**Bench cooling box for 2 mL sample vials**

**Who and why**
- For laboratory staff who keep samples cold on the bench or in a safety cabinet.
- Ice buckets wet the vials, let them tip over and need topping up. We want an unpowered insulated box that needs no ice.

**Samples**
- Standard 2 mL screw-cap cryovials: 12.4 mm across, 48 mm high, cap up to 13.5 mm across with its lower edge 36 mm above the foot. A full one weighs about 4 g.
- Standard holes for them are 12.7 to 13.8 mm clear.
- At least 24 vials, each taken with gloved fingers without moving a neighbour.
- It also closes over tubes of the same diameter up to 55 mm tall.

**Cooling**
- Chilled samples stay between 0 and 5 °C and never freeze, in a 22 °C room.
- 3 hours open, 5 hours closed.
- All positions within 0.5 °C of each other.
- When the cold runs out, samples are on fresh cold within 5 minutes, using only what we supply.

**Size and handling**
- Closed: at most 190 x 170 x 140 mm.
- Complete set without samples: at most 2 kg.
- The lid comes off with less than 5 N.

**Environment**
- Recharged in the laboratory's -20 °C or -80 °C freezers. Users put things in at any angle, and nothing may burst or leak.
- Wiped with water and 70% ethanol.

**Business**
- 2,000 sets a year, at a middle price.
- We are a small laboratory-ware maker with machining, sheet metal, plastics fabrication, 3D printing and an assembly bench. Outside suppliers offer moulding, casting, extrusion, foam conversion, surface finishing and standard hardware.

---

**How much cold, and where it sits**

The box has to absorb a few watts for hours at a nearly constant temperature just above 0 °C. Melting water does that at 334 J/g. I start with the heat load, because it sets the size of everything else.

With the lid off, the mouth is about 0.013 m². At 9 W/m²K and 20 K it takes in 2.3 W, and the walls and floor add about 1.6 W, so I plan for 4 W. Three hours need 43 kJ. Closed, I aim at 2.4 W, and five hours also need 43 kJ. A block at room temperature costs a little more, as worked out below. 160 g of water gel stores 160 x 334 = 53 kJ.

The cold store could be built into the vial holder. Then a change of cold means moving every vial into a second holder, and the second holder would break the 2 kg limit. I separate them: a sealed core lies on the box floor and a metal block with the vials stands on it. The user lifts the block with all its vials, changes the core and puts the block back. The set has two cores, one working and one freezing.

**A block that evens out the vials**

The block's section through the wells is about 8,070 mm². In aluminium at 167 W/mK, 4 W over its 38 mm height drops 4 x 0.038 / (167 x 0.00807) = 0.11 K. A plastic rack at 0.2 W/mK can't carry that heat. Copper would do it, but the same 307 cm³ would weigh 2.75 kg. 6061-T6 weighs 0.83 kg.

The pitch comes from fingers. At 16 mm, caps of 13.5 stand 2.5 apart; at 18 mm they stand 4.5 apart, which has still to be proved with gloves. A footprint that suits the core takes 6 x 5 wells, so there are 30. Each is drilled 12.8. Anodising takes about 0.03 and cooling by 100 K another 0.03, which leaves 12.74. That is only 0.04 over the 12.7 minimum, so the drawing must allow no hole under 12.76 as drilled. At 35 deep, the vial stands on the well floor with its cap 1 mm clear of the block, and 3 mm of metal remains below.

The block is milled from plate in two set-ups and anodised black. A groove 6 wide and 3.5 deep runs round it for the fingertips and still leaves 4.6 mm of metal beside the outer wells.

**A core that freezes without bursting**

Water grows 9% as it freezes, so the core needs air inside. With the core lying flat, that air is a 4 mm layer just under its top wall. In a plastic bottle this layer would insulate: 0.004 / (0.025 x 0.01) = 16 K/W. In an aluminium core the heat goes round it, down the side walls and two internal webs into the gel. That settles the material.

The shell is a 6063-T6 extrusion, 100 wide, 26 high and 100 long, with 2 mm walls and three chambers. At 4,000 cores a year it uses 400 m of profile, enough to justify a die. Milling two trays instead would leave a long seam to seal.

The room inside is about 195 cm³, so 35 cm³ is air. Ice takes 14 of it, and the pressure rises by at most 35 / 20.6 - 1 = 0.7 bar. Between webs the faces span 31 mm, and the plate stress is 0.07 x 31² / (2 x 2²) = 8 MPa. It is higher at the web ends, where I estimate first yield at about 5 bar. Without webs the faces would dome by about 0.1 mm and the block would rock.

The webs create a hazard of their own. If a core freezes standing on its edge, the lower chambers are full and ice could lock them. So the webs are milled back 22 mm beyond the seat at one end. This crossway has no webs to cool it and should freeze last, leaving the gel a way to the air.

The end caps are milled 6061-T6 plugs, bonded in with 0.1 mm of flexible cold-rated epoxy. Plastic caps would shrink about 0.75 mm more than the shell over their 97 mm length at -80 °C, far too much for that bond. Pressure pushes on each cap with 0.07 x 96.8 x 22.8 = 154 N, about 0.07 MPa in the glue. The flanges lie 0.35 inside the shell's outline, so the block rests on the shell alone. One cap has a port for a bought stainless M8x1 taper plug.

The other cap carries a grip, because bare aluminium at -80 °C burns fingers even through thin gloves. Solid plastic that cold would still take skin to about -14 °C on contact, foam only to about 27 °C. So the grip is cut from the box's foam. A 3 mm pad keeps fingertips off the cap, and a fin 10 deep widens outward from 23 to 40 mm, so that a hanging core can't slip from them. Two M3 collar screws hold it, in blind holes that end 3.5 mm short of the gel.

The grip lies beside the core, under the block. To make room the core lies 5.5 mm off centre, and the block overhangs it by 15 mm at that end. If 1 W enters there, it drops 1 x 0.015 / (167 x 0.0016) = 0.06 K on its way to the core.

**Foam, and a lid that doesn't suck**

Closed-cell polyethylene foam insulates, takes wiping and can be routed without a mould, which suits 2,000 boxes. Moulded foam would need tools for both halves.

The cavity is 122 x 106 mm, with walls of 24 and 23, a floor of 18 and a lid roof of 15. Inner area over thickness, edges included, comes to about 4 m. At 0.04 W/mK that is 6.2 K/W. Air films add about 2 K/W, and 20 / 8.2 = 2.4 W. With 10 mm of foam all round it would be 3.7 W, and the closed time would fall to about 3.6 hours.

The cavity leaves the block 1.5 and 2.5 mm a side and takes the core lengthwise, with its grip at either end. Scoops in the long walls end level with the foot of the block's groove. Pockets 7 deep in the end walls give finger and thumb room beside the core's grip, and leave 17 mm of foam behind them, 8 at the rim.

The lid stops on a ledge around a 6 mm rim. An airtight fit is tempting, but air that cools from 22 to 5 °C loses 5.8 kPa. Over the rim's 0.020 m² that could hold the lid down with more than 100 N. So the skirt has 0.5 mm of air along all four sides and grips only at the corners, where its R15.5 squeezes the rim's R12 by 0.7 mm.

**Putting it together**

Both caps are bonded into the shell with the port open as a vent, then cured. The core is leak-tested, filled with 160 g by weight and plugged, and its grip is screwed on. It goes into the base, then the block, the vials and the lid.

**Starting temperature**

A core from -20 °C carries about 10 kJ of cold below zero. A block at room temperature gives up 0.83 x 0.9 x 20 = 15 kJ, so it absorbs that and costs 5 kJ of melting. That leaves 48 kJ, and the vials go in only once the block is cold. At a midday change the block is already cold, so the spare must first stand on the bench for about 20 minutes or it could freeze samples. A core from -80 °C holds more cold than even a warm block gives up, so it needs longer on the bench, also at the first start.

A user who fetches the spare only when the cold runs out would wait those 20 minutes, not 5. So the set includes a bought two-channel timer. One channel starts when a core goes into the box, and calls for the spare ahead of the change. The other starts when the spare leaves the freezer, and tells when it may go in.

**Check against the brief**

- Vials: number met, 30 against 24; fit met if drilling keeps to that 12.76; picking one out with gloves, at 4.5 mm between caps, is to be tested. If neighbours move, five columns at 22.5 mm would leave 9 mm lengthwise and still hold 25.
- Tubes of 55 mm: met, 61 mm from well floor to lid.
- 0 to 5 °C: to be tested, and it depends on these waiting times.
- 3 hours open: to be tested; 48 kJ / 4 W = 3.3 hours in still, dry air, and damp air or a cabinet's airflow may bring it under 3. If so, the core needs more gel, and more height so that it keeps enough air.
- 5 hours closed: to be tested; 48 kJ / 2.4 W = 5.6 hours.
- Within 0.5 °C: to be tested; the drop in the metal is about 0.2 K.
- Fresh cold in 5 minutes: missed with a spare straight from the freezer; to be timed, and possible only if the spare was taken out of a -20 °C freezer about 20 minutes before, or earlier from -80 °C. The timer calls for the spare in time, but its settings for each freezer, lid on and lid off, are still to be found by test; does the buyer accept that early start?
- Size: met, 170 x 152 x 123 mm against 190 x 170 x 140.
- Mass: met, 1.75 kg of the 2 allowed, with both cores and the timer (block 0.83, cores 0.73, foam about 0.11, timer 0.08).
- Lid under 5 N: to be tested; I estimate 2 N if air also leaks in where the lid rests on the ledge. No vent crosses that contact in the model yet; if it seals, the lip needs a notch.
- Freezing at any angle without bursting or leaking: to be tested, above all on edge.
- Water and ethanol: polyethylene, anodised aluminium and stainless steel are suitable; the glue joint and the timer's ABS case and seals are to be tested.
- Middle price: not costed.

Some weak spots stay open. The scoops thin the foam to 14 mm, and to 5 mm at the rim. The fin of the core's grip is only 10 deep; its hold in wet gloves and its foam at -80 °C are to be tested. The rest of the core is bare metal, and at -80 °C it still burns a finger that misses the grip; the set needs cold-proof gloves or a carrying sleeve, and has neither yet. Frost can make the block harder to lift; the added force must be measured before release.

design.py (build123d, millimetres) builds the pieces and their assembly, and ends with product, the parts list, where each made piece names the folder of its shop programs. Its other words: bodies: what moves as one, the first standing still; joins: how the copies of a body hold; joints: a tree, each at 0 in the pose drawn; after: joints that move first; holds_by: the pair that keeps a setting, or hand, or load; loose: taken away before the rest moves; order: each copy with the way it comes from, and how far; show: about six seconds of the product at work; prop: only held or worked on; yearly: how many are made in a year; spec: the ratings, loads, sizes and flows of such a product; turn: leaves its place by turning.

FILE: design.py
from math import cos, radians, sin

from build123d import *


# Box of closed-cell polyethylene foam
BOX_L, BOX_W, BOX_H, BOX_R = 170, 152, 123, 12
LEDGE_Z = 81
RIM_L, RIM_W, RIM_H, RIM_R = 152, 134, 6, 12
BASE_H = LEDGE_Z + RIM_H
CAVITY_L, CAVITY_W, CAVITY_R = 122, 106, 11  # takes the core lengthwise, its grip at either end
FLOOR = 18
SCOOP_R, SCOOP_REACH, SCOOP_DEPTH = 13.5, 9, 19
SCOOP_Y = CAVITY_W / 2 + SCOOP_REACH - SCOOP_R
POCKET_X, POCKET_Y, POCKET_R = 59, 29, 9  # room for finger and thumb beside the core's grip
LID_H, LID_EDGE_R = BOX_H - LEDGE_Z, 5
SKIRT_H, HEADROOM = 8, 27  # lip to step, and lip to ceiling: the lid shuts over tubes 60 long
LID_PLAY = 0.5  # air passes between skirt and rim along all four sides
SKIRT_R, LID_LEAD = 15.5, 1.2  # the skirt's rounder corners grip the rim by 0.7, behind a lead-in

# Tube block
BLOCK_L, BLOCK_W, BLOCK_H, BLOCK_R = 119, 101, 38, 10
BLOCK_EDGE_R, BLOCK_CHAMFER = 1.5, 1
GROOVE_Z, GROOVE_W, GROOVE_DEPTH, GROOVE_CHAMFER = 24, 6, 3.5, 2
COLUMNS, ROWS, PITCH = 6, 5, 18
WELL_D, WELL_LEAD = 12.8, 0.5
WELL_DEPTH = 35  # to a flat floor
WELLS = [(w.position.X, w.position.Y) for w in GridLocations(PITCH, PITCH, COLUMNS, ROWS)]

# Cooling core: shell and caps are all aluminium, and shrink alike in the freezer
CORE_L, CORE_W, CORE_H, CORE_R = 105, 100, 26, 4.5
FLANGE, FLANGE_CHAMFER = 2.5, 1
FLANGE_UNDER = 0.35  # the block bears on the shell, never on a cap
SHELL_L = CORE_L - 2 * FLANGE
SHELL_WALL, WEB, CHAMBER_COUNT = 2, 1.6, 3
BORE_W, BORE_H = (CORE_W - 2 * SHELL_WALL + WEB) / CHAMBER_COUNT - WEB, CORE_H - 2 * SHELL_WALL
CHAMBERS = [(c.position.X, 0) for c in GridLocations(BORE_W + WEB, 0, CHAMBER_COUNT, 1)]
SEAT_WALL, SEAT_DEPTH = 1.5, 10.5
CROSSWAY_L, WEB_STUB = 22, 0.5  # the webs end this far short of one seat; their stubs keep the cutter off the wall
BOND = 0.1  # flexible epoxy rated to -196 C, with spacer beads, all round each plug
PLUG_L, PLUG_WALL, PLUG_LEAD = 10, 1.5, 0.5
HOLLOW_DEPTH, HOLLOW_R, LAND = 10.5, 5.5, 16
AIR = 4  # over the gel as the core lies flat: a sixth of the room, of which freezing takes under half

# Taper screw plug DIN 906 M8x1, set with thread sealant, and its port
PORT_D, PORT_PITCH, RECESS_D, RECESS_DEPTH = 8, 1, 10, 1
SCREW_L, SCREW_CHAMFER, SOCKET_AF, SOCKET_DEPTH = 8, 0.6, 4, 4

# Core grip, of the box's foam, on the plain cap
GRIP_W, GRIP_H, GRIP_PAD = 96, 23, 3  # the pad keeps fingertips off the metal
FIN_W, FIN_REACH, FIN_ANGLE = 40, 10, 50  # the fin widens outward, so it can't slip from the fingers
GRIP_REACH = GRIP_PAD + FIN_REACH
GRIP_SEAT, GRIP_HOLE_D, GRIP_BORE_D = 5, 3.4, 8  # foam under each screw head; the head lies deep in its bore

# Collar button screw ISO 7380-2 M3x12, set with threadlocker, and its blind hole in the cap
GRIP_SCREW_D, GRIP_SCREW_PITCH, GRIP_SCREW_L, GRIP_TAP_DEPTH = 3, 0.5, 12, 9
GRIP_SCREW_YS = (-5.5, 5.5)
GRIP_HEAD_D, GRIP_HEAD_H, GRIP_HEAD_R, GRIP_SOCKET_AF, GRIP_SOCKET_DEPTH = 6.9, 1.65, 1, 2, 1

# Two-channel timer, bought, drawn plain
TIMER_L, TIMER_W, TIMER_H, TIMER_R, TIMER_EDGE_R = 70, 60, 18, 8, 2
DISPLAY_L, DISPLAY_W, DISPLAY_Y, DISPLAY_DEPTH = 54, 24, 10, 1
KEY_D, KEY_H, KEYS = 10, 1, [(-18, -16), (0, -16), (18, -16)]
TIMER_AT = (-45, -120, 0)

# Standard 2 ml cryovial, the user's own; its cap screws on, and is drawn fixed on a plain neck
VIAL_D, VIAL_H, VIAL_WALL, NECK_D = 12.4, 48, 1, 11.2
CAP_D, CAP_H, CAP_TOP, CAP_EDGE_R = 13, 12, 1.5, 1
BEAD_D, BEAD_H = 13.5, 1
DISH_D, DISH_DEPTH, PIP_R = 9.5, 0.3, 0.7

# Outlines: length, width, corner radius
BOX = (BOX_L, BOX_W, BOX_R)
RIM = (RIM_L, RIM_W, RIM_R)
SKIRT = (RIM_L + 2 * LID_PLAY, RIM_W + 2 * LID_PLAY, SKIRT_R)
CAVITY = (CAVITY_L, CAVITY_W, CAVITY_R)
BLOCK = (BLOCK_L, BLOCK_W, BLOCK_R)
SHELL = (CORE_W, CORE_H, CORE_R)
BORE = (BORE_W, BORE_H, CORE_R - SHELL_WALL)
CROSSWAY = (CORE_W - 2 * SHELL_WALL, BORE_H - 2 * WEB_STUB, CORE_R - SHELL_WALL)
CAP_FACE, SEAT, PLUG = [(CORE_W - 2 * by, CORE_H - 2 * by, CORE_R - by) for by in (FLANGE_UNDER, SEAT_WALL, SEAT_WALL + BOND)]
HOLLOW = ((PLUG[0] - LAND) / 2 - PLUG_WALL, PLUG[1] - 2 * PLUG_WALL, HOLLOW_R)
HOLLOWS = [(side * (LAND + HOLLOW[0]) / 2, 0) for side in (-1, 1)]
ENDS = FILLED_END, PLAIN_END = [Rot(Y=turn) * Pos(Z=SHELL_L / 2) for turn in (0, 180)]

# The stack in the box
CORE_X = 5.5  # off centre, to leave room for the grip
BLOCK_Z = FLOOR + CORE_H
VIAL_Z = BLOCK_Z + BLOCK_H - WELL_DEPTH
ON_FLOOR = (Align.CENTER, Align.CENTER, Align.MIN)

LID_X, LID_Y = -72, 140
SPARE_YAW, SPARE_LEAN, SPARE_ALONG = 23, 33, 37


def make_base():
    with BuildPart() as base:
        with BuildSketch():
            RectangleRounded(*BOX)
        extrude(amount=LEDGE_Z)
        with BuildSketch(Plane.XY.offset(LEDGE_Z)):
            RectangleRounded(*RIM)
        extrude(amount=RIM_H)
        with BuildSketch(Plane.XY.offset(FLOOR)):
            RectangleRounded(*CAVITY)
        extrude(amount=BASE_H - FLOOR, mode=Mode.SUBTRACT)
        # Finger scoops, down to the block's groove
        with Locations((0, SCOOP_Y, BASE_H), (0, -SCOOP_Y, BASE_H)):
            Hole(SCOOP_R, SCOOP_DEPTH)
        # Finger pockets in the end walls, down to the floor
        with Locations(*[(x, y, BASE_H) for x in (-POCKET_X, POCKET_X) for y in (-POCKET_Y, POCKET_Y)]):
            Hole(POCKET_R, BASE_H - FLOOR)
    return base.part


def make_lid():
    with BuildPart() as lid:
        with BuildSketch():
            RectangleRounded(*BOX)
        extrude(amount=LID_H)
        fillet(lid.edges().group_by(Axis.Z)[-1], LID_EDGE_R)
        # The outer recess grips the rim, the inner one clears the caps
        with BuildSketch():
            RectangleRounded(*SKIRT)
        extrude(amount=SKIRT_H, mode=Mode.SUBTRACT)
        chamfer(lid.faces().sort_by(Axis.Z)[0].inner_wires().edges(), LID_LEAD)
        with BuildSketch():
            RectangleRounded(*CAVITY)
        extrude(amount=HEADROOM, mode=Mode.SUBTRACT)
    return lid.part


def make_tube_block():
    with BuildPart() as block:
        with BuildSketch():
            RectangleRounded(*BLOCK)
        extrude(amount=BLOCK_H)
        # Finger groove all round
        with BuildSketch(Plane.XY.offset(GROOVE_Z)):
            outline = RectangleRounded(*BLOCK)
            offset(outline, -GROOVE_DEPTH, mode=Mode.SUBTRACT)
        extrude(amount=GROOVE_W, mode=Mode.SUBTRACT)
        flanks = block.faces().filter_by(Plane.XY).sort_by(Axis.Z)[1:3]
        chamfer([edge for flank in flanks for edge in flank.outer_wire().edges()], GROOVE_CHAMFER)
        chamfer(block.edges().group_by(Axis.Z)[0], BLOCK_CHAMFER)
        fillet(block.edges().group_by(Axis.Z)[-1], BLOCK_EDGE_R)
        with Locations(Plane.XY.offset(BLOCK_H)), Locations(*WELLS):
            CounterSinkHole(WELL_D / 2, WELL_D / 2 + WELL_LEAD, WELL_DEPTH, 90)
    return block.part


def make_core_shell():
    with BuildPart() as shell:
        with BuildSketch():
            RectangleRounded(*SHELL)
            # The webs between the chambers keep the faces flat and lead heat down into the gel
            with Locations(*CHAMBERS):
                RectangleRounded(*BORE, mode=Mode.SUBTRACT)
        extrude(amount=SHELL_L / 2, both=True)
        # A milled seat for each cap
        with BuildSketch(*ENDS):
            RectangleRounded(*SEAT)
        extrude(amount=-SEAT_DEPTH, mode=Mode.SUBTRACT)
        # The crossway freezes last, so the lower chambers of a core that stands on its edge stay open to the air
        with BuildSketch(FILLED_END):
            RectangleRounded(*CROSSWAY)
        extrude(amount=-SEAT_DEPTH - CROSSWAY_L, mode=Mode.SUBTRACT)
    return shell.part


def make_cap_blank():
    with BuildPart() as cap:
        with BuildSketch():
            RectangleRounded(*CAP_FACE)
        extrude(amount=FLANGE)
        chamfer(cap.edges().group_by(Axis.Z)[-1], FLANGE_CHAMFER)
        # The plug that is bonded into the seat
        with BuildSketch():
            RectangleRounded(*PLUG)
        extrude(amount=-PLUG_L)
        chamfer(cap.edges().group_by(Axis.Z)[0], PLUG_LEAD)
        # Each hollow leads gel and air round the end of a web
        with BuildSketch(Plane.XY.offset(-PLUG_L)), Locations(*HOLLOWS):
            RectangleRounded(*HOLLOW)
        extrude(amount=HOLLOW_DEPTH, mode=Mode.SUBTRACT)
    return cap.part


def make_core_cap():
    with BuildPart() as cap:
        add(make_cap_blank())
        # Blind holes for the grip's screws, in the solid land between the hollows
        with Locations(*[(0, y, FLANGE) for y in GRIP_SCREW_YS]):
            Hole(GRIP_SCREW_D / 2, GRIP_TAP_DEPTH)
    return cap.part


def make_filler_cap():
    with BuildPart() as cap:
        add(make_cap_blank())
        # The port vents the core while the caps are bonded, and then takes the gel
        with Locations((0, 0, FLANGE)):
            CounterBoreHole(PORT_D / 2, RECESS_D / 2, RECESS_DEPTH)
    return cap.part


def make_screw_plug():
    with BuildPart() as plug:
        with Locations((0, 0, -SCREW_L / 2)):
            Cylinder(PORT_D / 2, SCREW_L)  # the taper thread is plain, at its middle diameter
        chamfer(plug.edges().filter_by(GeomType.CIRCLE), SCREW_CHAMFER)
        with BuildSketch():
            RegularPolygon(SOCKET_AF / 2, 6, major_radius=False)
        extrude(amount=-SOCKET_DEPTH, mode=Mode.SUBTRACT)
    return plug.part


def make_grip():
    with BuildPart() as grip:
        with BuildSketch(Plane.XZ):
            with Locations((0, GRIP_PAD / 2)):
                Rectangle(GRIP_W, GRIP_PAD)
            with Locations((0, GRIP_PAD + FIN_REACH / 2)):
                Trapezoid(FIN_W, FIN_REACH, FIN_ANGLE, rotation=180)
        extrude(amount=GRIP_H / 2, both=True)
        with Locations(*[(0, y, GRIP_REACH) for y in GRIP_SCREW_YS]):
            CounterBoreHole(GRIP_HOLE_D / 2, GRIP_BORE_D / 2, GRIP_REACH - GRIP_SEAT)
    return grip.part


def make_grip_screw():
    with BuildPart() as screw:
        Cylinder(GRIP_HEAD_D / 2, GRIP_HEAD_H, align=ON_FLOOR)
        fillet(screw.edges().sort_by(Axis.Z)[-1], GRIP_HEAD_R)
        with Locations((0, 0, -GRIP_SCREW_L)):
            Cylinder(GRIP_SCREW_D / 2, GRIP_SCREW_L, align=ON_FLOOR)
        with BuildSketch(Plane.XY.offset(GRIP_HEAD_H)):
            RegularPolygon(GRIP_SOCKET_AF / 2, 6, major_radius=False)
        extrude(amount=-GRIP_SOCKET_DEPTH, mode=Mode.SUBTRACT)
    return screw.part


def make_timer():
    with BuildPart() as timer:
        with BuildSketch():
            RectangleRounded(TIMER_L, TIMER_W, TIMER_R)
        extrude(amount=TIMER_H)
        fillet(timer.edges().group_by(Axis.Z)[-1], TIMER_EDGE_R)
        with BuildSketch(Plane.XY.offset(TIMER_H)), Locations((0, DISPLAY_Y)):
            Rectangle(DISPLAY_L, DISPLAY_W)
        extrude(amount=-DISPLAY_DEPTH, mode=Mode.SUBTRACT)
        with BuildSketch(Plane.XY.offset(TIMER_H)), Locations(*KEYS):
            Circle(KEY_D / 2)
        extrude(amount=KEY_H)
    return timer.part


def make_coolant():
    with BuildPart() as gel:
        with BuildSketch():
            RectangleRounded(*CROSSWAY)
            with Locations(*CHAMBERS):
                RectangleRounded(*BORE)
        extrude(amount=SHELL_L / 2 - PLUG_L, both=True)
        with BuildSketch(), Locations(*HOLLOWS):
            RectangleRounded(*HOLLOW)
        extrude(amount=SHELL_L / 2 - PLUG_L + HOLLOW_DEPTH, both=True)
        add(make_core_shell(), mode=Mode.SUBTRACT)
        split(bisect_by=Plane.ZX.offset(BORE_H / 2 - AIR), keep=Keep.BOTTOM)
    return gel.part


def make_vial():
    with BuildPart() as vial:
        Cylinder(VIAL_D / 2, VIAL_H - CAP_H, align=ON_FLOOR)
        Cylinder(NECK_D / 2, VIAL_H - CAP_TOP, align=ON_FLOOR)
        chamfer(vial.edges().sort_by(Axis.Z)[0], VIAL_WALL / 2)
        with Locations((0, 0, VIAL_H)):
            Hole(NECK_D / 2 - VIAL_WALL, VIAL_H - VIAL_WALL)
    return vial.part


def make_vial_cap():
    with BuildPart() as cap:
        Cylinder(CAP_D / 2, CAP_H, align=ON_FLOOR)
        fillet(cap.edges().sort_by(Axis.Z)[-1], CAP_EDGE_R)
        Cylinder(BEAD_D / 2, BEAD_H, align=ON_FLOOR)
        Cylinder(NECK_D / 2, CAP_H - CAP_TOP, align=ON_FLOOR, mode=Mode.SUBTRACT)
        with Locations((0, 0, CAP_H)):
            Hole(DISH_D / 2, DISH_DEPTH)
        with Locations((0, 0, CAP_H - PIP_R)):
            Sphere(PIP_R)
    return cap.part


yaw, lean = radians(SPARE_YAW), radians(SPARE_LEAN)
corner = (BOX_L / 2 - BOX_R) * sin(yaw) + (BOX_W / 2 - BOX_R) * cos(yaw) + BOX_R
foot = corner + CORE_R + (CORE_W - 2 * CORE_R) * sin(lean)
SPARE = Rot(Z=SPARE_YAW) * Location((SPARE_ALONG, -foot, CORE_R), (90 - SPARE_LEAN, 0, 0)) * Pos(0, CORE_W / 2 - CORE_R, CORE_H / 2 - CORE_R)
CORES = [place * Location(Plane.YZ) for place in (Pos(CORE_X, 0, FLOOR + CORE_H / 2), SPARE)]

if __name__ == "__main__":
    shell, cap, filler_cap = make_core_shell(), make_core_cap(), make_filler_cap()
    coolant, screw_plug = make_coolant(), make_screw_plug()
    grip, grip_screw = make_grip(), make_grip_screw()
    vial, vial_cap = make_vial(), make_vial_cap()
    assembly = Compound(children=[
        Location() * make_base(),  # Base-1
        Location((LID_X, LID_Y, BOX_W / 2), (-90, 0, 0)) * make_lid(),  # Lid-1
        Location((0, 0, BLOCK_Z)) * make_tube_block(),  # Tube block-1
        *[core * shell for core in CORES],  # Core shell
        *[core * PLAIN_END * cap for core in CORES],  # Core cap
        *[core * FILLED_END * filler_cap for core in CORES],  # Filler cap
        *[core * coolant for core in CORES],  # Coolant
        *[core * FILLED_END * Pos(Z=FLANGE - RECESS_DEPTH) * screw_plug for core in CORES],  # Screw plug
        *[core * PLAIN_END * Pos(Z=FLANGE) * grip for core in CORES],  # Grip
        *[core * PLAIN_END * Pos(0, y, FLANGE + GRIP_SEAT) * grip_screw for core in CORES for y in GRIP_SCREW_YS],  # Grip screw
        Location(TIMER_AT) * make_timer(),  # Timer-1
        *[Location((x, y, VIAL_Z)) * vial for x, y in WELLS],  # Vial
        *[Location((x, y, VIAL_Z + VIAL_H - CAP_H)) * vial_cap for x, y in WELLS],  # Vial cap
    ])

UP = [0, 0, 1]
VIALS = range(1, len(WELLS) + 1)
LID_DROP = BOX_W / 2 + LID_Y - LEDGE_Z  # half a turn of the wrist brings the lid level, this far over the ledge
LID_LIFT, BLOCK_LIFT, CORE_LIFT, VIAL_LIFT, TIMER_LIFT = 30, 120, 75, 50, 50
PICKED = len(WELLS) - ROWS + 1  # the vial at the front right


def core_copies(n):
    singles = [f"{piece}-{n}" for piece in ("Core shell", "Core cap", "Filler cap", "Coolant", "Screw plug", "Grip")]
    return singles + [f"Grip screw-{2 * n - 1}", f"Grip screw-{2 * n}"]


def core_steps(n, heading):
    """Both caps are bonded and cured with the port open; then the core is leak-tested, filled by weight and plugged, and gets its grip."""
    shell, cap, filler_cap, coolant, screw_plug, grip, *grip_screws = core_copies(n)
    way = Vector(cos(heading), sin(heading))
    return [{"put": [shell]},
            {"put": [cap], "from": -way, "travel": 2 * PLUG_L},
            {"put": [filler_cap], "from": way, "travel": 2 * PLUG_L},
            {"put": [coolant], "in_place": "poured"},
            {"put": [screw_plug], "from": way, "travel": 2 * SCREW_L},
            {"put": [grip], "from": -way, "travel": 2 * GRIP_REACH},
            {"put": grip_screws, "from": -way, "travel": 2 * GRIP_SCREW_L}]


def lifts(name, on, at, travel, **more):
    return {"name": name, "type": "slide", "on": on, "moves": name, "at": at, "axis": UP, "range": [0, travel], "loose": True, **more}


def carried(act, joint, start, end, grip, at, newtons):
    """A straight move against a piece's weight alone."""
    force = newtons if end > start else -newtons
    return {"act": act, "joint": joint, "from": start, "to": end, "grip": grip, "at": at, "hold": "Base-1", "by": [],
            "curve": [[start, force], [end, force]], "source": "worked"}


def lid_act(act, at, curve):
    """The curve is given by the lip's height over the ledge."""
    curve = [[height - LID_DROP, newtons] for height, newtons in curve]
    return {"act": act, "joint": "lid.slide", "from": curve[0][0], "to": curve[-1][0], "grip": "Lid-1", "hold": "Base-1",
            "at": at, "by": [["Lid-1", "Base-1"]], "curve": curve, "source": "worked"}


# What is gripped, where, and its weight in newtons
CORE_WEIGHT = 3.6
CORE_GRIP = ("Grip-1", [CORE_X - CORE_L / 2 - GRIP_PAD - FIN_REACH / 2, 0, FLOOR + CORE_H / 2], CORE_WEIGHT)  # finger and thumb on the fin's sides, in the pockets
BLOCK_GRIP = ("Tube block-1", [0, -BLOCK_W / 2, BLOCK_Z + (GROOVE_Z + GROOVE_W + BLOCK_H) / 2], 8.8)  # the long sides, over the groove
VIAL_GRIP = (f"Vial cap-{PICKED}", [*WELLS[PICKED - 1], VIAL_Z + VIAL_H - CAP_H / 3], 0.02)
LID_TOP = [LID_X, LID_Y + LID_H, BOX_W / 2]
LID_SIDE = [LID_X + BOX_L / 2, LID_Y + LID_H / 2, BOX_W / 2]  # one of the two opposite sides that hands take

product = {
    "name": "Ice-free tube cooling box",
    "yearly": 2000,
    "pieces": {
        "Base": {"folder": "base", "material": "foam", "finish": "#8ec5f7 plastic"},
        "Lid": {"folder": "lid", "material": "foam", "finish": "#8ec5f7 plastic"},
        "Tube block": {"folder": "tube_block", "material": "aluminium 6061-T6", "finish": "#191b20 anodised aluminium"},
        "Core shell": {"folder": "core_shell", "material": "aluminium 6063-T6", "finish": "#3a6ea8 anodised aluminium"},
        "Core cap": {"folder": "core_cap", "material": "aluminium 6061-T6", "finish": "#191b20 anodised aluminium"},
        "Filler cap": {"folder": "filler_cap", "material": "aluminium 6061-T6", "finish": "#191b20 anodised aluminium"},
        "Coolant": {"bought": "cold pack gel, water and CMC with corrosion inhibitor", "material": "water gel", "finish": "clear", "grams": 160},
        "Screw plug": {"bought": "taper screw plug DIN906 M8x1, stainless, hexagon socket 4", "material": "stainless steel 316", "finish": "stainless steel", "grams": 2.5,
                       "threads": [{"male": True, "d": PORT_D, "pitch": PORT_PITCH, "taper": "1:16", "from": [0, 0, 0], "to": [0, 0, -SCREW_L]}]},
        "Grip": {"folder": "grip", "material": "foam", "finish": "#8ec5f7 plastic"},
        "Grip screw": {"bought": "collar button screw ISO7380-2 M3x12, stainless, hexagon socket 2", "material": "stainless steel 316", "finish": "stainless steel", "grams": 0.8,
                       "threads": [{"male": True, "d": GRIP_SCREW_D, "pitch": GRIP_SCREW_PITCH, "from": [0, 0, 0], "to": [0, 0, -GRIP_SCREW_L]}]},
        "Timer": {"bought": "two-channel countdown timer with alarm, battery included", "material": "ABS", "finish": "#f2f2ef plastic", "grams": 80},
        "Vial": {"bought": "cryovial 2 ml", "material": "PP medical", "finish": "clear", "grams": 1.5, "prop": True},
        "Vial cap": {"bought": "cryovial 2 ml", "material": "PP medical", "finish": "#2f4fd8 plastic", "grams": 0.6, "prop": True},
    },
    "bodies": {
        "base": ["Base-1"],
        "lid": ["Lid-1"],
        "block": ["Tube block-1"],
        "core": core_copies(1),
        "spare core": core_copies(2),
        "timer": ["Timer-1"],
        **{f"vial {n}": [f"Vial-{n}", f"Vial cap-{n}"] for n in VIALS},
    },
    "joins": [[f"{cap}-{n}", f"Core shell-{n}", "glue"] for cap in ("Core cap", "Filler cap") for n in (1, 2)],  # the adhesive itself isn't drawn
    # Lid, block, cores and vials are loose and have play sideways; a joint is one way in which a hand moves them
    "joints": [
        # The lid is lifted, turned level and pressed down; it grips the rim for the last of that slide
        {"name": "lid", "type": "turn-slide", "on": "base", "moves": "lid", "at": [LID_X / 2, LID_Y / 2, (BOX_W + LID_Y) / 2], "axis": UP, "about": [0, -1, -1],
         "range": {"slide": [-LID_DROP, LID_LIFT], "turn": [0, 180]}, "after": {"lid.slide": LID_LIFT, "lid.turn": 180}, "loose": True,
         "holds_by": ["Lid-1", "Base-1"]},
        lifts("block", "base", [0, 0, BLOCK_Z], BLOCK_LIFT),
        lifts("core", "base", [CORE_X, 0, FLOOR], CORE_LIFT, after={"block": BLOCK_LIFT}),
        lifts("spare core", "base", SPARE.position, CORE_W),
        lifts("timer", "base", list(TIMER_AT), TIMER_LIFT),
        *[lifts(f"vial {n}", "block", [x, y, VIAL_Z], VIAL_LIFT) for n, (x, y) in zip(VIALS, WELLS)],
    ],
    "order": [
        {"put": ["Base-1"]},
        {"group": "core", "steps": core_steps(1, 0)},
        {"put": ["@core"], "from": UP, "travel": CORE_LIFT},
        {"put": ["Tube block-1"], "from": UP, "travel": BLOCK_LIFT},
        *[{"put": [f"Vial-{n}", f"Vial cap-{n}"], "from": UP, "travel": VIAL_LIFT} for n in VIALS],
        {"put": ["Lid-1"], "from": UP, "travel": LID_LIFT},
        {"group": "spare core", "steps": core_steps(2, yaw)},
        {"put": ["@spare core"], "from": UP, "travel": CORE_W},
        {"put": ["Timer-1"], "from": UP, "travel": TIMER_LIFT},
    ],
    "spec": {
        "grams": 1750,
        "mates": [["Tube block-1", "cryovial hole"]],
        "wetted": ["Vial-1", "Vial cap-1"],
        "meets": ["water", "ethanol"],
        "range_c": [-80, 60],  # only core and block go into the freezer; the foam sets the upper end
        "acts": [
            carried("lay the frozen core in", "core", CORE_LIFT, 0, *CORE_GRIP),
            carried("set the block on the core", "block", BLOCK_LIFT, 0, *BLOCK_GRIP),
            carried("tube into hole", f"vial {PICKED}", VIAL_LIFT, 0, *VIAL_GRIP),
            lid_act("press the lid on", LID_TOP, [(LID_LIFT, -1), (RIM_H, -1), (0, 0.4)]),
            lid_act("pull the lid off", LID_SIDE, [(0, 2), (RIM_H, 1), (LID_LIFT, 1)]),
            carried("tube from hole", f"vial {PICKED}", 0, VIAL_LIFT, *VIAL_GRIP),
            carried("lift the block at the scoops", "block", 0, BLOCK_LIFT, *BLOCK_GRIP),
            carried("lift the core out by its grip", "core", 0, CORE_LIFT, *CORE_GRIP),
        ],
    },
    "show": [
        {"move": {"block": BLOCK_LIFT}, "seconds": 0.8},
        {"move": {"core": CORE_LIFT}, "seconds": 0.6},
        {"move": {"core": 0}, "seconds": 0.6},
        {"move": {"block": 0}, "seconds": 0.8},
        {"move": {f"vial {PICKED}": VIAL_LIFT}, "seconds": 0.5},
        {"move": {f"vial {PICKED}": 0}, "seconds": 0.5},
        {"move": {"lid.slide": LID_LIFT}, "seconds": 0.3},
        {"move": {"lid.turn": 180}, "seconds": 1.4},
        {"move": {"lid.slide": -LID_DROP}, "seconds": 1},
    ],
}
